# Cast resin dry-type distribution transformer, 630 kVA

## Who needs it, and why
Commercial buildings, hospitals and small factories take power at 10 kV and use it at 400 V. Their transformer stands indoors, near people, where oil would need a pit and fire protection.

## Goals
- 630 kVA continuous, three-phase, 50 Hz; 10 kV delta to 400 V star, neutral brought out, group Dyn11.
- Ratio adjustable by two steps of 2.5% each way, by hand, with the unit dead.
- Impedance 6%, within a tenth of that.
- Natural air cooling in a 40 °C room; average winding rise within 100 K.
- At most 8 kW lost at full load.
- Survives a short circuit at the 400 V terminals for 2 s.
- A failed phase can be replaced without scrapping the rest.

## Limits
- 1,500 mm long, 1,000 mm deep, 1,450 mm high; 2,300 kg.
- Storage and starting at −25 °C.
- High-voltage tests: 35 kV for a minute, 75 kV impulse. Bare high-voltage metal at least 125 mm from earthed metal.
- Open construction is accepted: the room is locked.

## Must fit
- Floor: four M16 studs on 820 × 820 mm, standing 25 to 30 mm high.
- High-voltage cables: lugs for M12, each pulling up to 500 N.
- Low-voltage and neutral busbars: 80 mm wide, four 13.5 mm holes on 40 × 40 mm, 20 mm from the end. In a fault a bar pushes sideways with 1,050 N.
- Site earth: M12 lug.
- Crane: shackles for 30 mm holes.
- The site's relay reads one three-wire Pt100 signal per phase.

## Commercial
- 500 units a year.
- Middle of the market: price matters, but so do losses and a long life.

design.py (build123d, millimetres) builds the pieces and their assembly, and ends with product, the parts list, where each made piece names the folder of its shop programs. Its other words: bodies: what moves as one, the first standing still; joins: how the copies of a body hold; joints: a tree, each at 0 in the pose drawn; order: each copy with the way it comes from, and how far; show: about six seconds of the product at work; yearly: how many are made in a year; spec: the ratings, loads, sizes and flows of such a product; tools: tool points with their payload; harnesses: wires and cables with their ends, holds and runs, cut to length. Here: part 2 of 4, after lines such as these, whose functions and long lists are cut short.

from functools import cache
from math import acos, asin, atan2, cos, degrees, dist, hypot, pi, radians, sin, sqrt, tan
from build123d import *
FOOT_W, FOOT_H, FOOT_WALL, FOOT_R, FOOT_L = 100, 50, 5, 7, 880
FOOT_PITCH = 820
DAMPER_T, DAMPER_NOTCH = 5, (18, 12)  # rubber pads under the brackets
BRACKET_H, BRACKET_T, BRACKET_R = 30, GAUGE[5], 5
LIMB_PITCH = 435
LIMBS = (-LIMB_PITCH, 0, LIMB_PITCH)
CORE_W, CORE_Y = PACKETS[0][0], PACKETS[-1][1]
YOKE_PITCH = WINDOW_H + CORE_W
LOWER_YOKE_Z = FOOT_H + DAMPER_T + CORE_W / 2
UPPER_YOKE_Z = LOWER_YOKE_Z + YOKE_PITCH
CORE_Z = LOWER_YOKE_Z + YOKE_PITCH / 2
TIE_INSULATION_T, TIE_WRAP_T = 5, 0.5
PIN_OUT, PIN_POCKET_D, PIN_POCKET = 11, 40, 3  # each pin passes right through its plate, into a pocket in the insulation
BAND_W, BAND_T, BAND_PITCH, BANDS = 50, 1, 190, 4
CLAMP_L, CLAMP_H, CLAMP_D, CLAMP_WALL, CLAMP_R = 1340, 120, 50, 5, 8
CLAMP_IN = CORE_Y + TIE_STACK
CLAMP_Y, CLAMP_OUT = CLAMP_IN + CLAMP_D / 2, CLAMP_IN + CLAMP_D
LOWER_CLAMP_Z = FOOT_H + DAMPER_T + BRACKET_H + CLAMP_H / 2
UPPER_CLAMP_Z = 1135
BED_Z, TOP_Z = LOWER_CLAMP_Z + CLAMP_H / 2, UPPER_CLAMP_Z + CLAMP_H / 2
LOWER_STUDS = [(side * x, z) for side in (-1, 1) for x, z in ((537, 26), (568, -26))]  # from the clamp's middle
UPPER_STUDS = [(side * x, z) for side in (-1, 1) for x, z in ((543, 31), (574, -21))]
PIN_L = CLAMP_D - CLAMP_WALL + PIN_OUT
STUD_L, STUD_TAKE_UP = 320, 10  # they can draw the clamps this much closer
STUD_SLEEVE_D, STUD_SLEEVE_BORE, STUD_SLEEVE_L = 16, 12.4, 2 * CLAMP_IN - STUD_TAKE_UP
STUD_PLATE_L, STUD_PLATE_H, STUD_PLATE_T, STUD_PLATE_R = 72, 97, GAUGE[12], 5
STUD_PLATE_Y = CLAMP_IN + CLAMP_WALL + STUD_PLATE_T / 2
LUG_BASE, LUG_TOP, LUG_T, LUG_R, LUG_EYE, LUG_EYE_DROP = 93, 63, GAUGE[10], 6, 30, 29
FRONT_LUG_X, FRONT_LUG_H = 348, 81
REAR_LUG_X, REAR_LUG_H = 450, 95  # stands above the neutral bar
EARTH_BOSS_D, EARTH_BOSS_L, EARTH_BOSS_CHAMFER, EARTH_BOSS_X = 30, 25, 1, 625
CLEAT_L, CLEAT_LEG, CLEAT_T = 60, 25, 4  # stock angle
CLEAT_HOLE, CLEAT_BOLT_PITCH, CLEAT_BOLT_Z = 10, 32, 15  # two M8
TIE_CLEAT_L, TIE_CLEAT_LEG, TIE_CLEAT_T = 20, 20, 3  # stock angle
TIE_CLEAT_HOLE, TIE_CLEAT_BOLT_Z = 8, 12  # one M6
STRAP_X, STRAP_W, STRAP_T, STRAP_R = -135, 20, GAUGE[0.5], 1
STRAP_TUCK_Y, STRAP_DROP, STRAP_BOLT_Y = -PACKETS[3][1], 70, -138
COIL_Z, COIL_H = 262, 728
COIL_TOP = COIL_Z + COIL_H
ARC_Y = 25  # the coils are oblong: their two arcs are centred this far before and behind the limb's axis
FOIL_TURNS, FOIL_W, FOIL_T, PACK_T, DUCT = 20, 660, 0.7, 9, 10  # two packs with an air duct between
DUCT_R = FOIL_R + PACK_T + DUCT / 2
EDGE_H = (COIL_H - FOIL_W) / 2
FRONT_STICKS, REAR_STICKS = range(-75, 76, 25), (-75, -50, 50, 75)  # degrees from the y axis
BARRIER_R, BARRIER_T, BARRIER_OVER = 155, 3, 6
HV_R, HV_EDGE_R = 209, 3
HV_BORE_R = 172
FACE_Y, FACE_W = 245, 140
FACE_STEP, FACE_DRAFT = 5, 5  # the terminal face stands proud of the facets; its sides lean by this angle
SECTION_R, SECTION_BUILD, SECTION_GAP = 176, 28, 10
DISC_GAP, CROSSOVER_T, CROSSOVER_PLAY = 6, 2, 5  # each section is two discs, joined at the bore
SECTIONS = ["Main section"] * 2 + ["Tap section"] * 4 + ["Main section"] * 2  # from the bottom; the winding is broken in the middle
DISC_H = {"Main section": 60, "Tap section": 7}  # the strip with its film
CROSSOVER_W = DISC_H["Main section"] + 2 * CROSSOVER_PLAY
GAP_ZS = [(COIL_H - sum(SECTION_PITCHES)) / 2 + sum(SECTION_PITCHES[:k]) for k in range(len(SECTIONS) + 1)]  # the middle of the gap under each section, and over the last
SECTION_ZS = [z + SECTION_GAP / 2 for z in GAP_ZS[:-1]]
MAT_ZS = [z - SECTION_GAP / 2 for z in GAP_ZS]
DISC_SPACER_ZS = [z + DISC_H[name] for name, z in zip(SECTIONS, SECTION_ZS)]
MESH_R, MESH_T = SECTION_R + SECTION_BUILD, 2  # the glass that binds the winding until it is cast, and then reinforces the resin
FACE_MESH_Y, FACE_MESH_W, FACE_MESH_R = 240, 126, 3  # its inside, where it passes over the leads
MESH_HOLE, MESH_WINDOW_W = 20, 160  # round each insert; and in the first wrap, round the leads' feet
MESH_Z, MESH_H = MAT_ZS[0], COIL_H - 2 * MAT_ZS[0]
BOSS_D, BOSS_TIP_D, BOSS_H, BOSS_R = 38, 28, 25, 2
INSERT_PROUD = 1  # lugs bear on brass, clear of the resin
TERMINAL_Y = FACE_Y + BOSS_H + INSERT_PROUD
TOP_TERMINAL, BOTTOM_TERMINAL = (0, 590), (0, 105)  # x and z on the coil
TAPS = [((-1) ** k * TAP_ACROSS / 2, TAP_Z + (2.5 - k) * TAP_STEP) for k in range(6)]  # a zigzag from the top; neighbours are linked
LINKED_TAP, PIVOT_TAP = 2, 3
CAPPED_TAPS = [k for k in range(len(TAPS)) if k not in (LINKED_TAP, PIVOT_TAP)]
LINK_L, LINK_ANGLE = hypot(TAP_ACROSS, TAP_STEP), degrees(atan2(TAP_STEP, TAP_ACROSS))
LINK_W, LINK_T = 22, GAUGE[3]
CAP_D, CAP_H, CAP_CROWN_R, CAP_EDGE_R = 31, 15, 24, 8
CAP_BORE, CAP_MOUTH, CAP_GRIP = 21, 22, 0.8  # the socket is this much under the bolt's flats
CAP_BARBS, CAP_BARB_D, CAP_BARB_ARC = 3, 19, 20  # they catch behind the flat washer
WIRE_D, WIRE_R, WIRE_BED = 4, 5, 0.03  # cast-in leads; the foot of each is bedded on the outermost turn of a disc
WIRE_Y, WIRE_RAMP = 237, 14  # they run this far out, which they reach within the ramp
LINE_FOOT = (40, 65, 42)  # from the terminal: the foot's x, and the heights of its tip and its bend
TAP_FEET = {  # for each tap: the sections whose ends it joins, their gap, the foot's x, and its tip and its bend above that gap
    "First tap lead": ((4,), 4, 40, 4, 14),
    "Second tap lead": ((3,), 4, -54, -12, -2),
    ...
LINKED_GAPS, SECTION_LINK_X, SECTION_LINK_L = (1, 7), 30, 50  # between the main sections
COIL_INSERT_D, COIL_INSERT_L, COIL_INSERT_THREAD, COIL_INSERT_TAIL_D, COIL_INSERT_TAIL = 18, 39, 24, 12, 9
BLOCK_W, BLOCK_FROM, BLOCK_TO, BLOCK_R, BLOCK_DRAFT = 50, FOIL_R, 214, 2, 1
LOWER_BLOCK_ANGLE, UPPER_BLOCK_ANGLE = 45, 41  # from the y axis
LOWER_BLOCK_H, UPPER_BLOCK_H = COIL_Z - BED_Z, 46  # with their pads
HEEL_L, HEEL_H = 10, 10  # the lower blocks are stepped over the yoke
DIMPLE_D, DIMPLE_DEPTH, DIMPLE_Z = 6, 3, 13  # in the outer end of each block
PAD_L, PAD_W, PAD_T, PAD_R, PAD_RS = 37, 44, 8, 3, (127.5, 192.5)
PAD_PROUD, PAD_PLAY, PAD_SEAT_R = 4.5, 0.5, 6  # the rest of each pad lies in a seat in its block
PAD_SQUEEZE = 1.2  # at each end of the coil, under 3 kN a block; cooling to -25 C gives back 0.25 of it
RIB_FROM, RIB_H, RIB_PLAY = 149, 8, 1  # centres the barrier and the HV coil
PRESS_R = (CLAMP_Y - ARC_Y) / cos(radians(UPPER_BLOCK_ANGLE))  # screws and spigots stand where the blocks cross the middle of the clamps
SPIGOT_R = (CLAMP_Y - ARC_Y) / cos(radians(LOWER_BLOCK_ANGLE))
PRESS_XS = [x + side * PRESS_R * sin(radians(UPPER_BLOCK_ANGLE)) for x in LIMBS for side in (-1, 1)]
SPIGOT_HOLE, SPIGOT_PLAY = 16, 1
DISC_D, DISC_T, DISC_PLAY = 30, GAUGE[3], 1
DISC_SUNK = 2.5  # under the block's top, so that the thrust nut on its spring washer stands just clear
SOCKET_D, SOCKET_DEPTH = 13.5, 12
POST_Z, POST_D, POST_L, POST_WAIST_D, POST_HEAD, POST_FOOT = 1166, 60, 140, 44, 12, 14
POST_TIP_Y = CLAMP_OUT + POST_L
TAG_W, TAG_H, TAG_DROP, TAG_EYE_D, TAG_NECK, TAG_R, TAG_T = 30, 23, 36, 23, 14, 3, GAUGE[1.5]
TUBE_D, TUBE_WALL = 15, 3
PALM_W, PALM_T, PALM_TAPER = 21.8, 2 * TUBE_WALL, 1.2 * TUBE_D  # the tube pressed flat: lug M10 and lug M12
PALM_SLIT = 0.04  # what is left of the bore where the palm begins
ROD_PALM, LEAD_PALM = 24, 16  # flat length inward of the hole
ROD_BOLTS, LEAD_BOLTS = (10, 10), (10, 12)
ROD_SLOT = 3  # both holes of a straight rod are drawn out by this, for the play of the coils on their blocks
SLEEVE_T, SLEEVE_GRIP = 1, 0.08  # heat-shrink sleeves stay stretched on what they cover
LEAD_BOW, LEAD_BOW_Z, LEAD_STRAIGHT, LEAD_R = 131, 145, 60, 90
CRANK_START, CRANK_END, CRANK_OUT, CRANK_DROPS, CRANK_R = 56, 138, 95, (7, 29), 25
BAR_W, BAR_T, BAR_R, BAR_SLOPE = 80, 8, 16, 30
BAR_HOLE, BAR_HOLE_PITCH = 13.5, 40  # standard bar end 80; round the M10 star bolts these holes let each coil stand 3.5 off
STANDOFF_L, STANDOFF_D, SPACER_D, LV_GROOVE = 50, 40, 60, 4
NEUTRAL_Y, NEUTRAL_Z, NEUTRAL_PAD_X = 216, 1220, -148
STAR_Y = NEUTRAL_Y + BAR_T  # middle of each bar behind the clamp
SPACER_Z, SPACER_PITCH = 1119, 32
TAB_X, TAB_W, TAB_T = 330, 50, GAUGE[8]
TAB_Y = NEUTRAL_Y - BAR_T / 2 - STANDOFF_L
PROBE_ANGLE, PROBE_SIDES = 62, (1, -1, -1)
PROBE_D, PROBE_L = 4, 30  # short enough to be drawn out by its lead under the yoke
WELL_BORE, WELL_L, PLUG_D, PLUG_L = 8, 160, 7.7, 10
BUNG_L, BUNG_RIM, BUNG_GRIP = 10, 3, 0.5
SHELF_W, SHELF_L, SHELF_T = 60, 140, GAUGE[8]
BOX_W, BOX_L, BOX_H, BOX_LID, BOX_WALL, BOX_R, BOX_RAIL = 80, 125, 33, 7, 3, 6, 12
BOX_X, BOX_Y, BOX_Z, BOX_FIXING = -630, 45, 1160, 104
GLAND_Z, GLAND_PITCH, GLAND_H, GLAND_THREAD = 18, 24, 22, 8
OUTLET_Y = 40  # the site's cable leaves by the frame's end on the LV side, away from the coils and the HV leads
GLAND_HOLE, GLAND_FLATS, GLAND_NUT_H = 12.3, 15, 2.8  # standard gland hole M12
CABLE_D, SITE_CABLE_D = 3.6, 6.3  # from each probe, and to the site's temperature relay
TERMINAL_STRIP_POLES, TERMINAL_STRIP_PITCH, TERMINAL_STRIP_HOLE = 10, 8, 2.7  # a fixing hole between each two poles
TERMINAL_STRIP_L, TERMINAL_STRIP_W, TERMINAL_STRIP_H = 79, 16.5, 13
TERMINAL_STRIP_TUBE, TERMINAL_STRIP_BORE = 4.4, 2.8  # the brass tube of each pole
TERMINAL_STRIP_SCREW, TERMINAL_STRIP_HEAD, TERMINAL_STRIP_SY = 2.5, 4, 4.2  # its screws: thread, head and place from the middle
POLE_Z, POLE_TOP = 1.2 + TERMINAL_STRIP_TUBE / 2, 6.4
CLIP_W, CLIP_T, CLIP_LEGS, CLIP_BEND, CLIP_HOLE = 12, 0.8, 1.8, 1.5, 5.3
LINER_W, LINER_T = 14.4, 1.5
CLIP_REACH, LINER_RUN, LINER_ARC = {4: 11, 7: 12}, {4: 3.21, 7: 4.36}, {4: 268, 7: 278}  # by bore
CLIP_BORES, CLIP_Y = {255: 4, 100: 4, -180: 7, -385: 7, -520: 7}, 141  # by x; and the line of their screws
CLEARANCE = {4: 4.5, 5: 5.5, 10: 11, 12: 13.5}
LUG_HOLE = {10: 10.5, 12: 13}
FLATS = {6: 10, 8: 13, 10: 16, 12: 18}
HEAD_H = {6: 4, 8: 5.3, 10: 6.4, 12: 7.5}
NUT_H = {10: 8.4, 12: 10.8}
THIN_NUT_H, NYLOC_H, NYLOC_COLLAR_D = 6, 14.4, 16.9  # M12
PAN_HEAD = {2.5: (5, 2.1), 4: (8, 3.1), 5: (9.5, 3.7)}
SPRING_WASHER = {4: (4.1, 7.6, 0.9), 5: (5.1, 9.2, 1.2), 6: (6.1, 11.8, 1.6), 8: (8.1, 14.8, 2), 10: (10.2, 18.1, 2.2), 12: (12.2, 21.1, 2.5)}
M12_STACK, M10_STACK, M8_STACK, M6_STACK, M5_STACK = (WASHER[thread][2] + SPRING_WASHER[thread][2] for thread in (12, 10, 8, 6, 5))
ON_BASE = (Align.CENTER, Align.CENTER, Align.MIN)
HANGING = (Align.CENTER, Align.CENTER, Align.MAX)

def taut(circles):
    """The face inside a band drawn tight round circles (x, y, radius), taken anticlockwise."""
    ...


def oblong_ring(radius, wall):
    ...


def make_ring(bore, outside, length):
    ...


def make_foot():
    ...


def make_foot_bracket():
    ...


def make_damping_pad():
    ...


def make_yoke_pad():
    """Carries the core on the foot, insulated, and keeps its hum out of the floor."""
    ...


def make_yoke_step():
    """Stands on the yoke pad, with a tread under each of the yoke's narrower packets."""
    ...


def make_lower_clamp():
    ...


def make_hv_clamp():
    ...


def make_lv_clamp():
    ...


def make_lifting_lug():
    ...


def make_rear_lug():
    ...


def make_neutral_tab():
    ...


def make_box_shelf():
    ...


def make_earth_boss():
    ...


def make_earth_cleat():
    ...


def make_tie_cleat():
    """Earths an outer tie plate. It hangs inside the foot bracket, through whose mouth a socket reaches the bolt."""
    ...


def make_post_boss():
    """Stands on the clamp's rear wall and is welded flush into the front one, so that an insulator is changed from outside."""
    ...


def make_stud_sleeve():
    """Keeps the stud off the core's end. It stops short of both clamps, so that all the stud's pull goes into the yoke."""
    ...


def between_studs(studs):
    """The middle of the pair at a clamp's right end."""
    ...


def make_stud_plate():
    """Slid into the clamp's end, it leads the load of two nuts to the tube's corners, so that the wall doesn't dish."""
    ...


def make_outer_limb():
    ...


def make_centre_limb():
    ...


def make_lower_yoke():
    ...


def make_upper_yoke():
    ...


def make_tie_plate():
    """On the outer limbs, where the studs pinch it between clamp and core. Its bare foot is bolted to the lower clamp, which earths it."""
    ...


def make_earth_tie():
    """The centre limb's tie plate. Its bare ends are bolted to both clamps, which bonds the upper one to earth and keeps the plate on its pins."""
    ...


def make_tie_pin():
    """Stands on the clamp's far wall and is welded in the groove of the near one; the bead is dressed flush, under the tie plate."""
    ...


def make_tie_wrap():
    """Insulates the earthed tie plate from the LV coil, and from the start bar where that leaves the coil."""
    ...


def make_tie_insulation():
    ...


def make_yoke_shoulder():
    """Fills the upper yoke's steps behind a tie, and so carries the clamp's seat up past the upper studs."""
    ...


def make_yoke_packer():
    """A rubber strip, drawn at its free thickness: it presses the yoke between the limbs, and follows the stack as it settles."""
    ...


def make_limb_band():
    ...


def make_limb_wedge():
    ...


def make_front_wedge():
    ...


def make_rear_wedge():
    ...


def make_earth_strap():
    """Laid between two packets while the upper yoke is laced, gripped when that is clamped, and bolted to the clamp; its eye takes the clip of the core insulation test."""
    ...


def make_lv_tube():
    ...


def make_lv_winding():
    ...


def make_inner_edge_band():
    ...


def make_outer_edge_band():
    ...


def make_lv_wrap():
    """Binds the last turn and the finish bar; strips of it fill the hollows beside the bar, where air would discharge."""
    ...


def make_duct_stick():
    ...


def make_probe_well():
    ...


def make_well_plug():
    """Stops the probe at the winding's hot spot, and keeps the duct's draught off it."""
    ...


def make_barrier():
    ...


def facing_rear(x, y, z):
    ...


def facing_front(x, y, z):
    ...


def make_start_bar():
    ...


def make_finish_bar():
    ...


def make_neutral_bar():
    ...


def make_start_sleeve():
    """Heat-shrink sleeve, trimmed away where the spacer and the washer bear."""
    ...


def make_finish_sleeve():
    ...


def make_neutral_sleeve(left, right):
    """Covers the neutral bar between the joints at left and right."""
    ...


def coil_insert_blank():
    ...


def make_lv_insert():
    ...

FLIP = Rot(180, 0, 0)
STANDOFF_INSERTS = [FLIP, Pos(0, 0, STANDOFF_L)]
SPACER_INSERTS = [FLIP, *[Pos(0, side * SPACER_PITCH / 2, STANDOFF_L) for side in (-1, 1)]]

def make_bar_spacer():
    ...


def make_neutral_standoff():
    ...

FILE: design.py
# ---------------------------------------------------------------- HV coil
# Both ends of every section lie on its outside, so no lead crosses a turn. From the top terminal the current runs down through
# the upper sections to a right-hand tap, over the link to a left-hand one, and through the lower sections to the bottom terminal.
def foot_y(x):
    """Where the middle of a wire lies that is bedded on the front of the winding."""
    return -ARC_Y - sqrt((SECTION_R + SECTION_BUILD + WIRE_D / 2 - WIRE_BED) ** 2 - x ** 2)


def cast_in_path(terminal, x, tip, bend):
    """A lead's corners, from the hole in its insert: along the foot, up the ramp, and behind the terminal face through that hole."""
    hole = Vector(terminal[0], -WIRE_Y, terminal[1])
    over_bend = Vector(x, -WIRE_Y, bend) - hole
    way = -over_bend.normalized()
    return [*[Vector(x, foot_y(x), z) - hole for z in (tip, bend)], over_bend + way * WIRE_RAMP, way * (COIL_INSERT_TAIL_D / 2 + 1)]


LEAD_PATHS = {"Line lead": cast_in_path((0, 0), *LINE_FOOT),
              **{name: cast_in_path(tap, x, GAP_ZS[gap] + tip, GAP_ZS[gap] + bend) for tap, (name, (_, gap, x, tip, bend)) in zip(TAPS, TAP_FEET.items())}}


def cast_in_lead(name, terminal, sections, turn=0):
    """Its name, the sections that it is brazed to, its place on the coil and its insert's."""
    (x, z), end = terminal, LEAD_PATHS[name][-1]
    return name, sections, Pos(x, -WIRE_Y, z) * Rot(0, turn, 0), facing_front(x, -TERMINAL_Y, z) * Rot(0, 0, degrees(atan2(end.Z, end.X)) - turn)


COIL_LEADS = [
    cast_in_lead("Line lead", TOP_TERMINAL, (len(SECTIONS) - 1,)),
    *[cast_in_lead(name, tap, sections) for tap, (name, (sections, *_)) in zip(TAPS, TAP_FEET.items())],
    cast_in_lead("Line lead", BOTTOM_TERMINAL, (0,), turn=180),
]
SECTION_LINKS = [Pos(SECTION_LINK_X, foot_y(SECTION_LINK_X), GAP_ZS[gap]) for gap in LINKED_GAPS]


def crossover():
    """The room, on a side of the bore, in which the conductor passes from one disc to the other: foil at its full width, between two folds of 45 degrees."""
    with BuildSketch() as room:
        add(oblong_ring(SECTION_R, CROSSOVER_T))
        Rectangle(HV_R, CROSSOVER_W, align=(Align.MIN, Align.CENTER), mode=Mode.INTERSECT)
    return room.sketch


def double_disc(name):
    """One strip runs inward through one disc and outward through the other, a turn to each layer, with film between all turns."""
    with BuildPart() as section:
        with BuildSketch(Plane.XY, Plane.XY.offset(DISC_H[name] + DISC_GAP)):
            add(oblong_ring(SECTION_R, SECTION_BUILD))
        extrude(amount=DISC_H[name])
        with BuildSketch(Plane.XY.offset(DISC_H[name])):
            add(crossover())
        extrude(amount=DISC_GAP)
    return section.part


def make_main_section():
    return double_disc("Main section")


def make_tap_section():
    """One step of 2.5%."""
    return double_disc("Tap section")


def make_disc_spacer():
    with BuildPart() as spacer:
        extrude(oblong_ring(SECTION_R, SECTION_BUILD), DISC_GAP)
        extrude(crossover(), DISC_GAP, mode=Mode.SUBTRACT)
    return spacer.part


def make_inner_mesh():
    """Lies tight on the casting mandrel, and the sections are wound on it. The meshes and mats soak full of resin, and are drawn as the room that they fill."""
    with BuildPart() as mesh:
        extrude(oblong_ring(HV_BORE_R, SECTION_R - HV_BORE_R), MESH_Z + MESH_H)
        fillet(mesh.faces().sort_by(Axis.Z)[0].inner_wires()[0].edges(), HV_EDGE_R)
    return mesh.part


def make_base_ring():
    """Stands on the mould's floor, and carries the winding's 115 kg until the resin has set."""
    with BuildPart() as ring:
        extrude(oblong_ring(SECTION_R, SECTION_BUILD), MESH_Z)
    return ring.part


def faceted(radius, width, y, corner_r):
    """The oblong of that radius, drawn out at the front to a flat of that width at y."""
    front, rear = (0, -ARC_Y, radius), (0, ARC_Y, radius)
    return taut([(width / 2, corner_r - y, corner_r), front, rear, front, (-width / 2, corner_r - y, corner_r)])


def make_outer_mesh():
    """A closed hoop against cracks. The first wrap binds the winding, with a window for the brazes; the second passes over the leads and round each insert."""
    with BuildPart() as mesh:
        with BuildSketch(Plane.XY.offset(MESH_Z)):
            add(oblong_ring(MESH_R, MESH_T))
        extrude(amount=MESH_H)
        with BuildSketch(Plane.XZ):
            with Locations((0, COIL_H / 2)):
                Rectangle(MESH_WINDOW_W, MESH_H - 2 * SECTION_GAP)
        extrude(amount=FACE_Y, mode=Mode.SUBTRACT)
        with BuildSketch(Plane.XY.offset(MESH_Z)):
            for wall, mode in ((MESH_T, Mode.ADD), (0, Mode.SUBTRACT)):
                add(faceted(MESH_R + wall, FACE_MESH_W, FACE_MESH_Y + wall, FACE_MESH_R + wall), mode=mode)
        extrude(amount=MESH_H)
        with Locations(*[facing_front(x, -FACE_MESH_Y, z) for x, z in (TOP_TERMINAL, BOTTOM_TERMINAL, *TAPS)]):
            Hole(MESH_HOLE / 2, 2 * MESH_T)
    return mesh.part


def make_mat_ring():
    """Packs the sections apart and closes the winding's ends."""
    with BuildPart() as mat:
        extrude(oblong_ring(SECTION_R, SECTION_BUILD), SECTION_GAP)
    return mat.part


@cache
def make_coil_lead(name):
    corners = LEAD_PATHS[name]
    with BuildPart() as lead:
        with BuildLine() as path:
            FilletPolyline(*corners, radius=WIRE_R)
        with BuildSketch(Plane(corners[0])):
            Circle(WIRE_D / 2)
        sweep(path=path.line)
    return lead.part


def make_section_link():
    """Lies across the gap between two main sections, and joins their outermost turns in series."""
    with BuildPart() as link:
        Cylinder(WIRE_D / 2, SECTION_LINK_L)
    return link.part


def make_hv_resin():
    root = FACE_W / 2 + (FACE_Y - HV_EDGE_R - HV_R) * tan(radians(FACE_DRAFT))
    side = [(FACE_W / 2, HV_EDGE_R - FACE_Y, HV_EDGE_R), (root, -HV_R, HV_EDGE_R)]
    with BuildPart() as resin:
        with BuildSketch() as outline:
            add(faceted(HV_R, FACE_W, FACE_Y - FACE_STEP, HV_EDGE_R))
            add(taut([*side, *[(-x, y, r) for x, y, r in reversed(side)]]))
            fillet(outline.vertices().group_by(Axis.Y)[2], HV_EDGE_R)
            SlotCenterToCenter(2 * ARC_Y, 2 * HV_BORE_R, rotation=90, mode=Mode.SUBTRACT)
        extrude(amount=COIL_H)
        fillet(resin.edges().filter_by(Plane.XY), HV_EDGE_R)
        with Locations(*[facing_front(x, -FACE_Y, z) for x, z in (TOP_TERMINAL, BOTTOM_TERMINAL, *TAPS)]):
            Cone(BOSS_D / 2, BOSS_TIP_D / 2, BOSS_H, align=ON_BASE)
        fillet(resin.edges().group_by(Axis.Y)[0], BOSS_R)
        with BuildSketch():  # the inner mesh, the base ring, and the sections with their spacers and mats
            SlotCenterToCenter(2 * ARC_Y, 2 * MESH_R, rotation=90)
        extrude(amount=MESH_Z + MESH_H, mode=Mode.SUBTRACT)
        add(make_outer_mesh(), mode=Mode.SUBTRACT)
        with Locations(*SECTION_LINKS):
            add(make_section_link(), mode=Mode.SUBTRACT)
        for name, _, lead, insert in COIL_LEADS:
            add(insert * coil_insert_blank(), mode=Mode.SUBTRACT)
            add(lead * make_coil_lead(name), mode=Mode.SUBTRACT)
    return resin.part


def make_tap_link():
    with BuildPart() as link:
        with BuildSketch():
            SlotCenterPoint((LINK_L / 2, 0), (LINK_L, 0), LINK_W)
        extrude(amount=LINK_T)
        with Locations((0, 0), (LINK_L, 0)):
            Hole(LUG_HOLE[10] / 2)
    return link.part


def make_tap_cap():
    """A silicone dome that is pushed over the head of the bolt in an idle tap."""
    with BuildPart() as cap:
        with BuildSketch(Plane.XZ) as profile:
            Polygon((0, M10_STACK), (CAP_BORE / 2, M10_STACK), (CAP_MOUTH / 2, -INSERT_PROUD), (CAP_D / 2, -INSERT_PROUD),
                    (CAP_D / 2, CAP_H), (0, CAP_H), align=None)
            with Locations((0, CAP_H - CAP_CROWN_R)):
                Circle(CAP_CROWN_R, mode=Mode.INTERSECT)
            fillet(profile.vertices().group_by(Axis.X)[-1].sort_by(Axis.Y)[-1], CAP_EDGE_R)
        revolve(axis=Axis.Z)
        with BuildSketch(Plane.XY.offset(M10_STACK)) as socket:
            RegularPolygon((FLATS[10] - CAP_GRIP) / 2, 6, major_radius=False)
            fillet(socket.vertices(), 0.5)
        extrude(amount=HEAD_H[10], mode=Mode.SUBTRACT)
        with BuildSketch(Plane.XZ):
            Polygon((CAP_BARB_D / 2, 0), (CAP_MOUTH / 2, -INSERT_PROUD), (CAP_MOUTH / 2 + 1, 0), align=None)
        barb = revolve(axis=Axis.Z, revolution_arc=CAP_BARB_ARC, mode=Mode.PRIVATE)
        with PolarLocations(0, CAP_BARBS):
            add(barb)
    return cap.part


# ---------------------------------------------------------------- coil supports
def support_block(height):
    """Lies along x from the centre of the coil's arc; z = 0 is the coil's end, and +z leads away from it."""
    with BuildPart() as block:
        with BuildSketch(Plane.XY.offset(PAD_PROUD)):
            with Locations(((BLOCK_FROM + BLOCK_TO) / 2, 0)):
                RectangleRounded(BLOCK_TO - BLOCK_FROM, BLOCK_W, BLOCK_R)
        extrude(amount=height - PAD_PROUD, taper=BLOCK_DRAFT)
        with BuildSketch():  # the pads' seats, whose rounder corners pinch them, so that they stay in as the block is set
            with Locations(*[(r, 0) for r in PAD_RS]):
                RectangleRounded(PAD_L + 2 * PAD_PLAY, PAD_W + 2 * PAD_PLAY, PAD_SEAT_R)
        extrude(amount=PAD_T - PAD_SQUEEZE, mode=Mode.SUBTRACT)
        with Locations(Plane((BLOCK_TO, 0, DIMPLE_Z), z_dir=(1, 0, 0))):
            Hole(DIMPLE_D / 2, DIMPLE_DEPTH)
        with BuildSketch(Plane.XY.offset(PAD_PROUD)):  # the rib
            Circle(HV_BORE_R - RIB_PLAY)
            Circle(RIB_FROM, mode=Mode.SUBTRACT)
            Rectangle(BLOCK_TO, BLOCK_W, align=(Align.MIN, Align.CENTER), mode=Mode.INTERSECT)
        extrude(amount=-RIB_H - PAD_PROUD, taper=BLOCK_DRAFT)
        with BuildSketch(Plane.XY.offset(BARRIER_OVER)):  # the barrier's slot
            Circle(BARRIER_R + BARRIER_T + RIB_PLAY)
            Circle(BARRIER_R - RIB_PLAY, mode=Mode.SUBTRACT)
        extrude(amount=-RIB_H - BARRIER_OVER, taper=-BLOCK_DRAFT, mode=Mode.SUBTRACT)
    return block.part


def make_lower_block():
    with BuildPart() as block:
        add(support_block(LOWER_BLOCK_H))
        with BuildSketch(Plane.XY.offset(LOWER_BLOCK_H)):
            with Locations((BLOCK_FROM, 0)):
                Rectangle(2 * HEEL_L, 2 * BLOCK_W)
        extrude(amount=-HEEL_H, taper=BLOCK_DRAFT, mode=Mode.SUBTRACT)
        with Locations((SPIGOT_R, 0, LOWER_BLOCK_H)):
            Cylinder((SPIGOT_HOLE - SPIGOT_PLAY) / 2, CLAMP_WALL + 1, align=ON_BASE)
        chamfer(block.edges().sort_by(Axis.Z)[-1], 1)
    return block.part


def make_upper_block():
    """The pressure screw's tip stands in its socket, and so keys the coil's top to the clamp whatever the preload."""
    with BuildPart() as block:
        add(support_block(UPPER_BLOCK_H))
        with Locations((PRESS_R, 0, UPPER_BLOCK_H)):
            CounterBoreHole(SOCKET_D / 2, (DISC_D + DISC_PLAY) / 2, DISC_SUNK + DISC_T, DISC_SUNK + DISC_T + SOCKET_DEPTH)
    return block.part


def make_block_pad():
    """Drawn at its free thickness: it keeps the coil pressed as that warms and cools."""
    with BuildPart() as pad:
        with BuildSketch():
            RectangleRounded(PAD_L, PAD_W, PAD_R)
        extrude(amount=PAD_T)
    return pad.part


def make_thrust_disc():
    return make_ring(CLEARANCE[12], DISC_D, DISC_T)


# ---------------------------------------------------------------- HV leads and delta rods
# Paths run along x from the hole at the coil's top terminal to the other hole; z leads away from the coils' faces.
TERMINAL_DROP = TOP_TERMINAL[1] - BOTTOM_TERMINAL[1]
ROD_SPANS = (2 * LIMB_PITCH, -LIMB_PITCH, -LIMB_PITCH)  # A to the foot of C, B to that of A, C to that of B
LEAD_SEAT_Y = POST_TIP_Y + TAG_T + NUT_H[12]


def short_rod_path():
    return [Vector(0, 0, 0), Vector(hypot(ROD_SPANS[1], TERMINAL_DROP), 0, 0)]


def long_rod_path():
    """Cranked at both ends, to pass in front of the short rods and the middle taps."""
    length = hypot(ROD_SPANS[0], TERMINAL_DROP)
    return [Vector(0, 0, 0), Vector(CRANK_START, 0, 0), Vector(CRANK_END, -CRANK_DROPS[0], CRANK_OUT),
            Vector(length - CRANK_END, -CRANK_DROPS[1], CRANK_OUT), Vector(length - CRANK_START, 0, 0), Vector(length, 0, 0)]


def lead_path():
    end = Vector(POST_Z - COIL_Z - TOP_TERMINAL[1], 0, LEAD_SEAT_Y - TERMINAL_Y - PALM_T)
    rising, falling = Vector(LEAD_BOW_Z, -LEAD_BOW).normalized(), Vector(LEAD_BOW_Z - end.X, -LEAD_BOW).normalized()
    return [Vector(0, 0, 0), rising * LEAD_STRAIGHT, Vector(LEAD_BOW_Z, -LEAD_BOW, end.Z / 2), end + falling * LEAD_STRAIGHT, end]


def tube_ends(path):
    """At each hole a plane that looks along the tube, with its y along the bolt."""
    ways = ((path[0], path[1] - path[0]), (path[-1], path[-2] - path[-1]))
    return [Plane(hole, x_dir=Vector(0, 0, 1).cross(way), z_dir=way) for hole, way in ways]


def round_run(path, radius, palm, d):
    """The round length of a tube, between its two tapers."""
    first, last = (end.offset(palm + PALM_TAPER) for end in tube_ends(path))
    with BuildPart() as run:
        with BuildLine() as line:
            if len(path) > 2:
                FilletPolyline(first.origin, *path[1:-1], last.origin, radius=radius)
            else:
                Line(first.origin, last.origin)
        with BuildSketch(first):
            Circle(d / 2)
        sweep(path=line.line)
    return run.part


def taper(grow):
    """From the flat palm at z = 0 to the round tube."""
    with BuildPart() as piece:
        with BuildSketch():
            Rectangle(PALM_W + 2 * grow, PALM_T + 2 * grow)
        quarters = [Edge.make_circle(TUBE_D / 2 + grow, Plane.XY.offset(PALM_TAPER), start, start + 90) for start in (45, 135, 225, 315)]
        add(Face(Wire(quarters)))
        loft(ruled=True)
    return piece.part


def tapered_run(path, radius, palm, grow):
    with BuildPart() as run:
        add(round_run(path, radius, palm, TUBE_D + 2 * grow))
        with Locations(*[end.offset(palm) for end in tube_ends(path)]):
            add(taper(grow))
    return run.part


def flattened_tube(path, radius, palm, threads, slot=0):
    with BuildPart() as tube:
        add(tapered_run(path, radius, palm, 0))
        add(tapered_run(path, radius, palm, PALM_SLIT / 2 - TUBE_WALL), mode=Mode.SUBTRACT)
        for end, thread in zip(tube_ends(path), threads):
            with BuildSketch(Plane(end.origin, x_dir=end.z_dir, z_dir=(0, 0, 1))):
                Circle(PALM_W / 2)
                Rectangle(palm, PALM_W, align=(Align.MIN, Align.CENTER))
                if slot:
                    SlotCenterToCenter(slot, LUG_HOLE[thread], mode=Mode.SUBTRACT)
                else:
                    Circle(LUG_HOLE[thread] / 2, mode=Mode.SUBTRACT)
            extrude(amount=PALM_T / 2, both=True)
    return tube.part


def tube_sleeve(path, radius, palm):
    with BuildPart() as sleeve:
        add(tapered_run(path, radius, palm, SLEEVE_T))
        add(tapered_run(path, radius, palm, -SLEEVE_GRIP), mode=Mode.SUBTRACT)
    return sleeve.part


def make_short_rod():
    return flattened_tube(short_rod_path(), 0, ROD_PALM, ROD_BOLTS, ROD_SLOT)


def make_long_rod():
    return flattened_tube(long_rod_path(), CRANK_R, ROD_PALM, ROD_BOLTS)


def make_hv_lead():
    return flattened_tube(lead_path(), LEAD_R, LEAD_PALM, LEAD_BOLTS)


def make_phase_tag():
    with BuildPart() as tag:
        with BuildSketch():
            Circle(TAG_EYE_D / 2)
            Rectangle(TAG_NECK, TAG_DROP, align=(Align.CENTER, Align.MAX))
            with Locations((0, -TAG_DROP)):
                RectangleRounded(TAG_W, TAG_H, TAG_R)
        extrude(amount=TAG_T)
        Hole(LUG_HOLE[12] / 2)
    return tag.part


# ---------------------------------------------------------------- bought: fasteners
def hexagon(flats, height):
    corner = flats / 2 / cos(radians(30))
    bevel = (corner - flats / 2) * tan(radians(30))
    with BuildPart() as prism:
        with BuildSketch():
            RegularPolygon(corner, 6)
        extrude(amount=height)
        with BuildSketch(Plane.XZ):
            Polygon((0.47 * flats, height), (corner + 0.5, height - 2 * bevel), (corner + 0.5, height), align=None)
        revolve(axis=Axis.Z, mode=Mode.SUBTRACT)
    return prism.part


def make_rod(thread, length):
    with BuildPart() as rod:
        Cylinder(thread / 2, length, align=HANGING)
        chamfer(rod.edges().sort_by(Axis.Z)[0], min(0.6, 0.12 * thread))
    return rod.part


@cache
def make_bolt(thread, length):
    with BuildPart() as bolt:
        add(hexagon(FLATS[thread], HEAD_H[thread]))
        add(make_rod(thread, length))
    return bolt.part


@cache
def make_nut(thread, height=None):
    with BuildPart() as nut:
        add(hexagon(FLATS[thread], height or NUT_H[thread]))
        Hole(thread / 2)
    return nut.part


def make_foot_nut():
    """Self-locking, as its joint hums and has a rubber pad in it."""
    with BuildPart() as nut:
        add(hexagon(FLATS[12], NUT_H[12]))
        Cylinder(NYLOC_COLLAR_D / 2, NYLOC_H, align=ON_BASE)
        fillet(nut.edges().sort_by(Axis.Z)[-1], 1)
        Hole(12 / 2)
    return nut.part


def make_spring_washer(thread):
    bore, outside, thickness = SPRING_WASHER[thread]
    with BuildPart() as washer:  # pressed flat
        add(make_ring(bore, outside, thickness))
        with Locations(Location((outside / 2, 0, thickness / 2), (30, 0, 0))):
            Box(outside / 2, 0.6, 4 * thickness, mode=Mode.SUBTRACT)
    return washer.part


def make_pan_screw(thread, length):
    d, height = PAN_HEAD[thread]
    with BuildPart() as screw:
        Cylinder(d / 2, height, align=ON_BASE)
        fillet(screw.edges().sort_by(Axis.Z)[-1], height / 2)
        with Locations(Pos(0, 0, height), Pos(0, 0, height) * Rot(0, 0, 90)):
            Box(thread, thread / 4, height, mode=Mode.SUBTRACT)
        add(make_rod(thread, length))
    return screw.part


# ---------------------------------------------------------------- bought: temperature sensing
LID_SCREWS = [(i * (BOX_W / 2 - BOX_R), j * (BOX_L / 2 - BOX_R)) for i in (-1, 1) for j in (-1, 1)]
STRIP_SCREWS = [(0, side * (TERMINAL_STRIP_POLES / 2 - 1) * TERMINAL_STRIP_PITCH) for side in (-1, 1)]
GLAND_YS = [TERMINAL_STRIP_PITCH / 2 + k * GLAND_PITCH for k in (1, 0, -1)]
OUTLET = Pos(-BOX_W / 2, OUTLET_Y, GLAND_Z) * Rot(0, -90, 0)
GLANDS = [*[Pos(BOX_W / 2, y, GLAND_Z) * Rot(0, 90, 0) for y in GLAND_YS], OUTLET]


def make_probe():
    with BuildPart() as probe:
        Cylinder(PROBE_D / 2, PROBE_L, align=ON_BASE)
        chamfer(probe.edges().sort_by(Axis.Z)[0], PROBE_D / 10)
    return probe.part


def make_well_bung():
    with BuildPart() as bung:
        Cylinder(DUCT / 2, BUNG_RIM, align=ON_BASE)
        Cylinder((WELL_BORE + BUNG_GRIP) / 2, BUNG_L, align=HANGING)
        chamfer(bung.edges().sort_by(Axis.Z)[0], 2 * BUNG_GRIP)
        Hole(CABLE_D / 2)
    return bung.part


def box_shell(height):
    with BuildPart() as shell:
        with BuildSketch():
            RectangleRounded(BOX_W, BOX_L, BOX_R)
        extrude(amount=height)
        with BuildSketch(Plane.XY.offset(BOX_WALL)):
            Rectangle(BOX_W - 2 * BOX_WALL, BOX_L - 2 * BOX_WALL)
            with Locations(*LID_SCREWS):
                Circle(BOX_R - 1, mode=Mode.SUBTRACT)
        extrude(amount=height, mode=Mode.SUBTRACT)
    return shell.part


def make_sensor_box():
    with BuildPart() as box:
        add(box_shell(BOX_H))
        Box(TERMINAL_STRIP_W, TERMINAL_STRIP_L, BOX_RAIL, align=ON_BASE)
        with Locations(*[(x, y, BOX_RAIL) for x, y in STRIP_SCREWS]):
            Hole(2.5 / 2, BOX_RAIL - BOX_WALL)
        with Locations(*[(x, y, BOX_H) for x, y in LID_SCREWS]):
            Hole(4 / 2, BOX_RAIL)
        with GridLocations(0, BOX_FIXING, 1, 2):
            Hole(CLEARANCE[4] / 2)
        with Locations(*GLANDS):
            Hole(GLAND_HOLE / 2, BOX_WALL)
    return box.part


def make_box_lid():
    with BuildPart() as lid:
        add(box_shell(BOX_LID))
        with Locations(*LID_SCREWS):
            Hole(CLEARANCE[4] / 2)
    return lid.part


def make_gland(cable_d):
    with BuildPart() as gland:  # gland M12 x 1.5, tightened on its cable
        with Locations((0, 0, GLAND_H)):
            Cylinder(8.4, 16.5, align=HANGING)
            fillet(gland.edges().sort_by(Axis.Z)[-1], 3)
            Cylinder(12 / 2, GLAND_H + GLAND_THREAD, align=HANGING)
        add(hexagon(GLAND_FLATS, 3.5))
        Hole((cable_d + 0.2) / 2)
    return gland.part


def make_gland_nut():
    with BuildPart() as nut:
        add(hexagon(GLAND_FLATS, GLAND_NUT_H))
        Hole(12 / 2)
    return nut.part


def make_terminal_strip_housing():
    with BuildPart() as housing:
        with BuildSketch():
            Rectangle(TERMINAL_STRIP_L - 2, TERMINAL_STRIP_HOLE + 2.4)  # the web that joins the poles
        extrude(amount=2.5)
        with GridLocations(TERMINAL_STRIP_PITCH, 1, TERMINAL_STRIP_POLES, 1):
            Box(TERMINAL_STRIP_PITCH - 1, TERMINAL_STRIP_W, POLE_TOP, align=ON_BASE)
            with Locations((0, -TERMINAL_STRIP_SY), (0, TERMINAL_STRIP_SY)):
                Cylinder(TERMINAL_STRIP_HEAD / 2 + 1.05, TERMINAL_STRIP_H, align=ON_BASE)
        with GridLocations(TERMINAL_STRIP_PITCH, 1, TERMINAL_STRIP_POLES - 1, 1):
            Cylinder(TERMINAL_STRIP_HOLE / 2, 3 * TERMINAL_STRIP_H, mode=Mode.SUBTRACT)  # for the fixing screws, whose heads sit between the towers
        with GridLocations(TERMINAL_STRIP_PITCH, 1, TERMINAL_STRIP_POLES, 1):
            with Locations(Location((0, 0, POLE_Z), (90, 0, 0))):
                Cylinder(TERMINAL_STRIP_TUBE / 2 + 0.03, TERMINAL_STRIP_W + 1, mode=Mode.SUBTRACT)
            with Locations((0, -TERMINAL_STRIP_SY, POLE_Z), (0, TERMINAL_STRIP_SY, POLE_Z)):
                Cylinder(TERMINAL_STRIP_SCREW / 2 + 0.5, TERMINAL_STRIP_H, align=ON_BASE, mode=Mode.SUBTRACT)
            with Locations((0, -TERMINAL_STRIP_SY, POLE_Z + TERMINAL_STRIP_TUBE / 2), (0, TERMINAL_STRIP_SY, POLE_Z + TERMINAL_STRIP_TUBE / 2)):
                Cylinder(TERMINAL_STRIP_HEAD / 2 + 0.25, TERMINAL_STRIP_H, align=ON_BASE, mode=Mode.SUBTRACT)  # room for the head to come down
    return housing.part


def make_terminal_strip_tubes():
    with BuildPart() as tubes:
        with GridLocations(TERMINAL_STRIP_PITCH, 1, TERMINAL_STRIP_POLES, 1):
            with Locations(Location((0, 0, POLE_Z), (90, 0, 0))):
                Cylinder(TERMINAL_STRIP_TUBE / 2, TERMINAL_STRIP_W - 4)
                Cylinder(TERMINAL_STRIP_BORE / 2, TERMINAL_STRIP_W, mode=Mode.SUBTRACT)
            with Locations((0, -TERMINAL_STRIP_SY, POLE_Z), (0, TERMINAL_STRIP_SY, POLE_Z)):
                Cylinder(TERMINAL_STRIP_SCREW / 2 + 0.03, TERMINAL_STRIP_H, align=ON_BASE, mode=Mode.SUBTRACT)
    return tubes.part

def make_terminal_strip_screws():
    tip = POLE_Z + TERMINAL_STRIP_BORE / 2
    with BuildPart() as screws:
        with GridLocations(TERMINAL_STRIP_PITCH, 1, TERMINAL_STRIP_POLES, 1):
            with Locations((0, -TERMINAL_STRIP_SY, tip), (0, TERMINAL_STRIP_SY, tip)):
                Cylinder(TERMINAL_STRIP_SCREW / 2, TERMINAL_STRIP_H - 1.5 - tip, align=ON_BASE)
            with Locations((0, -TERMINAL_STRIP_SY, TERMINAL_STRIP_H - 1.5), (0, TERMINAL_STRIP_SY, TERMINAL_STRIP_H - 1.5)):
                Cylinder(TERMINAL_STRIP_HEAD / 2, 0.7 * TERMINAL_STRIP_SCREW, align=HANGING)
                Box(TERMINAL_STRIP_HEAD + 1, 0.8, 1.8, mode=Mode.SUBTRACT)
    return screws.part


def clip_eye(bore):
    """The height of the cable, which runs along y above a clip's origin; the screw stands on x."""
    return CLIP_T + LINER_T + bore / 2


def make_cable_clip(bore):
    eye, bend, upper, end = clip_eye(bore), CLIP_BEND + CLIP_T / 2, CLIP_LEGS - CLIP_T / 2, CLIP_REACH[bore] + CLIP_W / 2
    loop = eye - CLIP_T / 2
    fall = asin((eye - upper - bend) / (loop + bend))
    heel = (loop + bend) * cos(fall)
    with BuildPart() as clip:
        with BuildLine(Plane.XZ) as path:
            Line((end, CLIP_T / 2), (0, CLIP_T / 2))
            CenterArc((0, eye), loop, -90, -270 - degrees(fall))
            CenterArc((heel, upper + bend), bend, 180 - degrees(fall), 90 + degrees(fall))
            Line((heel, upper), (end, upper))
        with BuildSketch(Plane((end, 0, CLIP_T / 2), x_dir=(0, 1, 0), z_dir=(-1, 0, 0))):
            Rectangle(CLIP_W, CLIP_T)
        sweep(path=path.line)
        with Locations((CLIP_REACH[bore], 0)):
            Hole(CLIP_HOLE / 2)
        fillet(clip.edges().filter_by(Axis.Z).group_by(Axis.X)[-1], 0.4 * CLIP_W)
    return clip.part


def make_clip_liner(bore):
    with BuildPart() as liner:
        with BuildSketch(Plane.YZ) as channel:  # grips the band's edges
            Rectangle(LINER_W, CLIP_T + LINER_T, align=(Align.CENTER, Align.MIN))
            Rectangle(CLIP_W + 0.1, 2 * CLIP_T + 0.1, mode=Mode.SUBTRACT)
        extrude(amount=LINER_RUN[bore])
        revolve(channel.sketch, axis=Axis((0, 0, clip_eye(bore)), (0, 1, 0)), revolution_arc=LINER_ARC[bore])
    return liner.part


# ---------------------------------------------------------------- places
def within(outer, inner):
    """Every inner place in every outer one."""
    return [a * b for a in outer for b in inner]


def lifted(places, height):
    return within(places, [Pos(0, 0, height)])


def placed(piece, places):
    return [place * piece for place in places]


SIDES = [Rot(0, 0, 0), Rot(0, 0, 180)]  # front, rear
PHASES = [Pos(x, 0, 0) for x in LIMBS]
COILS = lifted(PHASES, COIL_Z)
FEET = [Pos(side * FOOT_PITCH / 2, 0, 0) for side in (-1, 1)]
BRACKETS = within(within(SIDES, FEET), [Pos(0, -CLAMP_OUT, FOOT_H + DAMPER_T)])
TIES = within(within(PHASES, SIDES), [facing_front(0, -CORE_Y, CORE_Z)])
TIE_PLATES = lifted(TIES, TIE_INSULATION_T + TIE_WRAP_T)
STUDS = [facing_front(x, 0, level + z) for level, studs in ((LOWER_CLAMP_Z, LOWER_STUDS), (UPPER_CLAMP_Z, UPPER_STUDS)) for x, z in studs]
STUD_PLATES = [facing(side * middle.X, y, level + middle.Y) * Pos(0, 0, -STUD_PLATE_T / 2) * Rot(0, 0, turn)
               for level, middle, turn in ((LOWER_CLAMP_Z, between_studs(LOWER_STUDS), 0), (UPPER_CLAMP_Z, between_studs(UPPER_STUDS), 180))
               for side, facing in ((-1, facing_rear), (1, facing_front))
               for y in (-STUD_PLATE_Y, STUD_PLATE_Y)]
CLEATS = [side * Pos(0, CLAMP_IN - TIE_WRAP_T, z) * Rot(0, turn, 0) for z, turn in ((BED_Z - CLAMP_H, 180), (TOP_Z, 0)) for side in SIDES[::-1]]
TIE_CLEATS = [cleat * Pos(side * LIMB_PITCH, 0) for cleat in CLEATS[:2] for side in (-1, 1)]
EARTH_BOSSES = within(SIDES, [facing_rear(EARTH_BOSS_X, -CLAMP_IN, LOWER_CLAMP_Z)])
ARC_CENTRES = within(within(COILS, SIDES), [Pos(0, -ARC_Y, 0)])
LOWER_BLOCKS = within(ARC_CENTRES, [Rot(0, 0, side * LOWER_BLOCK_ANGLE - 90) * FLIP for side in (-1, 1)])
UPPER_BLOCKS = within(ARC_CENTRES, [Rot(0, 0, side * UPPER_BLOCK_ANGLE - 90) * Pos(0, 0, COIL_H) for side in (-1, 1)])
PRESSURE_SCREWS = within(SIDES, [Pos(x, -CLAMP_Y, 0) for x in PRESS_XS])
THRUST_SEATS = lifted(PRESSURE_SCREWS, COIL_TOP + UPPER_BLOCK_H - DISC_SUNK)
STICKS = [
    *[Pos(0, -ARC_Y) * Rot(0, 0, angle) * Pos(0, -DUCT_R) for angle in FRONT_STICKS],
    *[Pos(0, ARC_Y) * Rot(0, 0, angle) * Pos(0, DUCT_R) for angle in REAR_STICKS],
    *[Pos(side * DUCT_R, 0) * Rot(0, 0, 90) for side in (-1, 1)],
]
PROBES = [Pos(x + side * DUCT_R * sin(radians(PROBE_ANGLE)), ARC_Y + DUCT_R * cos(radians(PROBE_ANGLE)), COIL_TOP) for x, side in zip(LIMBS, PROBE_SIDES)]
POSTS = [facing_front(x, -CLAMP_OUT, POST_Z) for x in LIMBS]
SPACERS = [facing_rear(x, STAR_Y + BAR_T / 2, SPACER_Z) for x in LIMBS]
STANDOFFS = [facing_rear(side * TAB_X, TAB_Y, NEUTRAL_Z) for side in (-1, 1)]
TABS = [facing_front(side * TAB_X, TAB_Y, NEUTRAL_Z) for side in (-1, 1)]
STAR_JOINTS = within([facing_rear(x, NEUTRAL_Y + BAR_T / 2, NEUTRAL_Z) for x in LIMBS], GridLocations(BAR_HOLE_PITCH, BAR_HOLE_PITCH, 2, 2).locations)
BOX = Pos(BOX_X, BOX_Y, BOX_Z)
STRIP = BOX * Pos(0, 0, BOX_RAIL) * Rot(0, 0, 90)
CLIPS = [Pos(x, CLIP_Y - CLIP_REACH[bore], TOP_Z) * Rot(0, 0, 90) for x, bore in CLIP_BORES.items()]


def on_coils(*terminals):
    return within(COILS, [facing_front(x, -TERMINAL_Y, z) for x, z in terminals])


RODS = [top * Pos(0, 0, PALM_T / 2) * Rot(0, 0, degrees(atan2(-TERMINAL_DROP, span))) for top, span in zip(on_coils(TOP_TERMINAL), ROD_SPANS)]
LEADS = within(on_coils(TOP_TERMINAL), [Pos(0, 0, 1.5 * PALM_T) * Rot(0, 0, 90)])

# Seats: the faces that take a flat washer, a spring washer and a bolt head or nut.
M12_SEATS = {
    "stud": lifted(within(STUDS, [Rot(0, 0, 0), FLIP]), STUD_PLATE_Y + STUD_PLATE_T / 2),
    "earth": lifted(EARTH_BOSSES, EARTH_BOSS_L),
}
M10_SEATS = {
    "bottom": lifted(on_coils(BOTTOM_TERMINAL), PALM_T),
    "pivot": lifted(on_coils(TAPS[PIVOT_TAP]), LINK_T),
    "link": lifted(on_coils(TAPS[LINKED_TAP]), LINK_T),
    "idle": on_coils(*[TAPS[k] for k in CAPPED_TAPS]),
    "top": lifted(on_coils(TOP_TERMINAL), 2 * PALM_T),
}
LARGE_SEATS = {
    "spacer": lifted(within(SPACERS, SPACER_INSERTS), BAR_T),
    "tab": lifted(TABS, TAB_T),
    "neutral": lifted(STANDOFFS, STANDOFF_L + BAR_T),
}
M5_SEATS = {"strap": [Pos(STRAP_X, STRAP_BOLT_Y, TOP_Z + STRAP_T)], "clip": [Pos(x, CLIP_Y, TOP_Z + CLIP_LEGS) for x in CLIP_BORES]}
BOND_SEATS = within(CLEATS, [facing_rear(side * CLEAT_BOLT_PITCH / 2, CLEAT_T, CLEAT_BOLT_Z) for side in (-1, 1)])
TIE_BOLT_SEATS = within(TIE_CLEATS, [facing_rear(0, TIE_CLEAT_T, TIE_CLEAT_BOLT_Z)])
FOOT_NUT_SEATS = within(BRACKETS, [Pos(0, CLAMP_D / 2, BRACKET_T)])
FOOT_BOLT_SEATS = lifted(within(FOOT_NUT_SEATS, [FLIP]), BRACKET_T + DAMPER_T + FOOT_WALL)
BOX_SEATS = [BOX * Pos(0, side * BOX_FIXING / 2, BOX_WALL) for side in (-1, 1)]
LINE_SEATS = lifted(POSTS, LEAD_SEAT_Y - CLAMP_OUT + PALM_T)
STAR_SEATS = lifted(within(STAR_JOINTS, [FLIP]), BAR_T)


def seats(table, *names):
    return [seat for name in names or table for seat in table[name]]


def section_places(name):
    return [Pos(0, 0, z) for kind, z in zip(SECTIONS, SECTION_ZS) if kind == name]


def leads_named(name):
    return placed(make_coil_lead(name), within(COILS, [lead for kind, _, lead, _ in COIL_LEADS if kind == name]))


if __name__ == "__main__":
    start_sleeve, finish_sleeve = make_start_sleeve(), make_finish_sleeve()
    lead_sleeve, rod_sleeve = tube_sleeve(lead_path(), LEAD_R, LEAD_PALM), tube_sleeve(short_rod_path(), 0, ROD_PALM)
    neutral = facing_front(0, NEUTRAL_Y, NEUTRAL_Z)
    assembly = Compound(children=[
        *placed(make_foot(), FEET),  # Foot
        *placed(make_foot_bracket(), BRACKETS),  # Foot bracket
        *placed(make_damping_pad(), lifted(BRACKETS, -DAMPER_T)),  # Damping pad
        *placed(make_yoke_pad(), lifted(FEET, FOOT_H)),  # Yoke pad
        *placed(make_yoke_step(), within(lifted(FEET, FOOT_H + DAMPER_T), SIDES)),  # Yoke step
        *placed(make_lower_clamp(), within(SIDES, [Pos(0, -CLAMP_Y, LOWER_CLAMP_Z)])),  # Lower clamp
        Pos(0, -CLAMP_Y, UPPER_CLAMP_Z) * make_hv_clamp(),  # HV clamp-1
        Pos(0, CLAMP_Y, UPPER_CLAMP_Z) * make_lv_clamp(),  # LV clamp-1
        *placed(make_lifting_lug(), [facing_front(side * FRONT_LUG_X, LUG_T / 2 - CLAMP_Y, TOP_Z) for side in (-1, 1)]),  # Lifting lug
        *placed(make_rear_lug(), [facing_front(side * REAR_LUG_X, LUG_T / 2 + CLAMP_Y, TOP_Z) for side in (-1, 1)]),  # Rear lug
        *placed(make_neutral_tab(), TABS),  # Neutral tab
        BOX * Pos(0, 0, -SHELF_T) * make_box_shelf(),  # Box shelf-1
        *placed(make_earth_boss(), EARTH_BOSSES),  # Earth boss
        *placed(make_earth_cleat(), CLEATS),  # Earth cleat
        *placed(make_tie_cleat(), TIE_CLEATS),  # Tie cleat
        *placed(make_post_boss(), POSTS),  # Post boss
        *placed(make_stud_sleeve(), lifted(STUDS, -STUD_SLEEVE_L / 2)),  # Stud sleeve
        *placed(make_stud_plate(), STUD_PLATES),  # Stud plate
        *placed(make_rod(12, STUD_L), lifted(STUDS, STUD_L / 2)),  # Clamp stud

        Pos(0, 0, LOWER_YOKE_Z) * make_lower_yoke(),  # Lower yoke-1
        Pos(0, 0, UPPER_YOKE_Z) * make_upper_yoke(),  # Upper yoke-1
        Pos(0, 0, CORE_Z) * make_centre_limb(),  # Centre limb-1
        *placed(make_outer_limb(), within(SIDES[::-1], [Pos(LIMB_PITCH, 0, CORE_Z)])),  # Outer limb
        *placed(make_tie_insulation(), TIES),  # Tie insulation
        *placed(make_tie_plate(), TIE_PLATES[:2] + TIE_PLATES[4:]),  # Tie plate
        *placed(make_earth_tie(), TIE_PLATES[2:4]),  # Earth tie
        *placed(make_tie_wrap(), TIE_PLATES),  # Tie wrap
        *placed(make_tie_pin(), [side * facing_front(x, PIN_OUT - PIN_L - CLAMP_IN, z) for z in (LOWER_YOKE_Z, UPPER_YOKE_Z) for side in SIDES for x in LIMBS]),  # Tie pin
        *placed(make_yoke_shoulder(), within(TIES, [Pos(0, YOKE_PITCH / 2)])),  # Yoke shoulder
        *placed(make_yoke_packer(), [side * facing_front(end * LIMB_PITCH / 2, -CORE_Y, z) for z in (LOWER_YOKE_Z, UPPER_YOKE_Z) for side in SIDES for end in (-1, 1)]),  # Yoke packer
        *placed(make_limb_band(), within(PHASES, [Pos(0, 0, CORE_Z + (k - (BANDS - 1) / 2) * BAND_PITCH) for k in range(BANDS)])),  # Limb band
        *placed(make_limb_wedge(), within(within(COILS, SIDES), [Pos(CORE_W / 2 + BAND_T, 0)])),  # Limb wedge
        *placed(make_front_wedge(), within(COILS, [Rot(0, 0, -90) * Pos(CLAMP_IN + BAND_T, 0)])),  # Front wedge
        *placed(make_rear_wedge(), within(COILS, [Rot(0, 0, 90) * Pos(CLAMP_IN + BAND_T, 0)])),  # Rear wedge
        Pos(STRAP_X, 0, TOP_Z) * make_earth_strap(),  # Earth strap-1

        *placed(make_lv_tube(), COILS),  # LV tube
        *placed(make_lv_winding(), lifted(COILS, EDGE_H)),  # LV winding
        *placed(make_inner_edge_band(), within(COILS, [Pos(0, 0, 0), Pos(0, 0, COIL_H - EDGE_H)])),  # Inner edge band
        *placed(make_outer_edge_band(), within(COILS, [Pos(0, 0, 0), Pos(0, 0, COIL_H - EDGE_H)])),  # Outer edge band
        *placed(make_duct_stick(), within(COILS, STICKS)),  # Duct stick
        *placed(make_probe_well(), lifted(PROBES, -WELL_L)),  # Probe well
        *placed(make_well_plug(), lifted(PROBES, -WELL_L)),  # Well plug
        *placed(make_lv_wrap(), COILS),  # LV wrap
        *placed(make_barrier(), lifted(COILS, -BARRIER_OVER)),  # Barrier
        *placed(make_start_bar(), PHASES),  # Start bar
        *placed(make_finish_bar(), PHASES),  # Finish bar
        PHASES[0] * start_sleeve,  # Yellow start sleeve-1
        PHASES[1] * start_sleeve,  # Green start sleeve-1
        PHASES[2] * start_sleeve,  # Red start sleeve-1
        PHASES[0] * finish_sleeve,  # Yellow finish sleeve-1
        PHASES[1] * finish_sleeve,  # Green finish sleeve-1
        PHASES[2] * finish_sleeve,  # Red finish sleeve-1
        neutral * make_neutral_bar(),  # Neutral bar-1
        neutral * make_neutral_sleeve(LIMBS[0], NEUTRAL_PAD_X),  # Left neutral sleeve-1
        neutral * make_neutral_sleeve(NEUTRAL_PAD_X, LIMBS[1]),  # Middle neutral sleeve-1
        neutral * make_neutral_sleeve(LIMBS[1], LIMBS[2]),  # Right neutral sleeve-1
        *placed(make_bar_spacer(), SPACERS),  # Bar spacer
        *placed(make_neutral_standoff(), STANDOFFS),  # Neutral standoff
        *placed(make_lv_insert(), within(SPACERS, SPACER_INSERTS) + within(STANDOFFS, STANDOFF_INSERTS)),  # LV insert

        *placed(make_hv_resin(), COILS),  # HV resin
        *placed(make_main_section(), within(COILS, section_places("Main section"))),  # Main section
        *placed(make_tap_section(), within(COILS, section_places("Tap section"))),  # Tap section
        *placed(make_disc_spacer(), within(COILS, [Pos(0, 0, z) for z in DISC_SPACER_ZS])),  # Disc spacer
        *placed(make_inner_mesh(), COILS),  # Inner mesh
        *placed(make_base_ring(), COILS),  # Base ring
        *placed(make_mat_ring(), within(COILS, [Pos(0, 0, z) for z in MAT_ZS])),  # Mat ring
        *placed(make_outer_mesh(), COILS),  # Outer mesh
        *placed(make_section_link(), within(COILS, SECTION_LINKS)),  # Section link
        *leads_named("Line lead"),  # Line lead
        *leads_named("First tap lead"),  # First tap lead
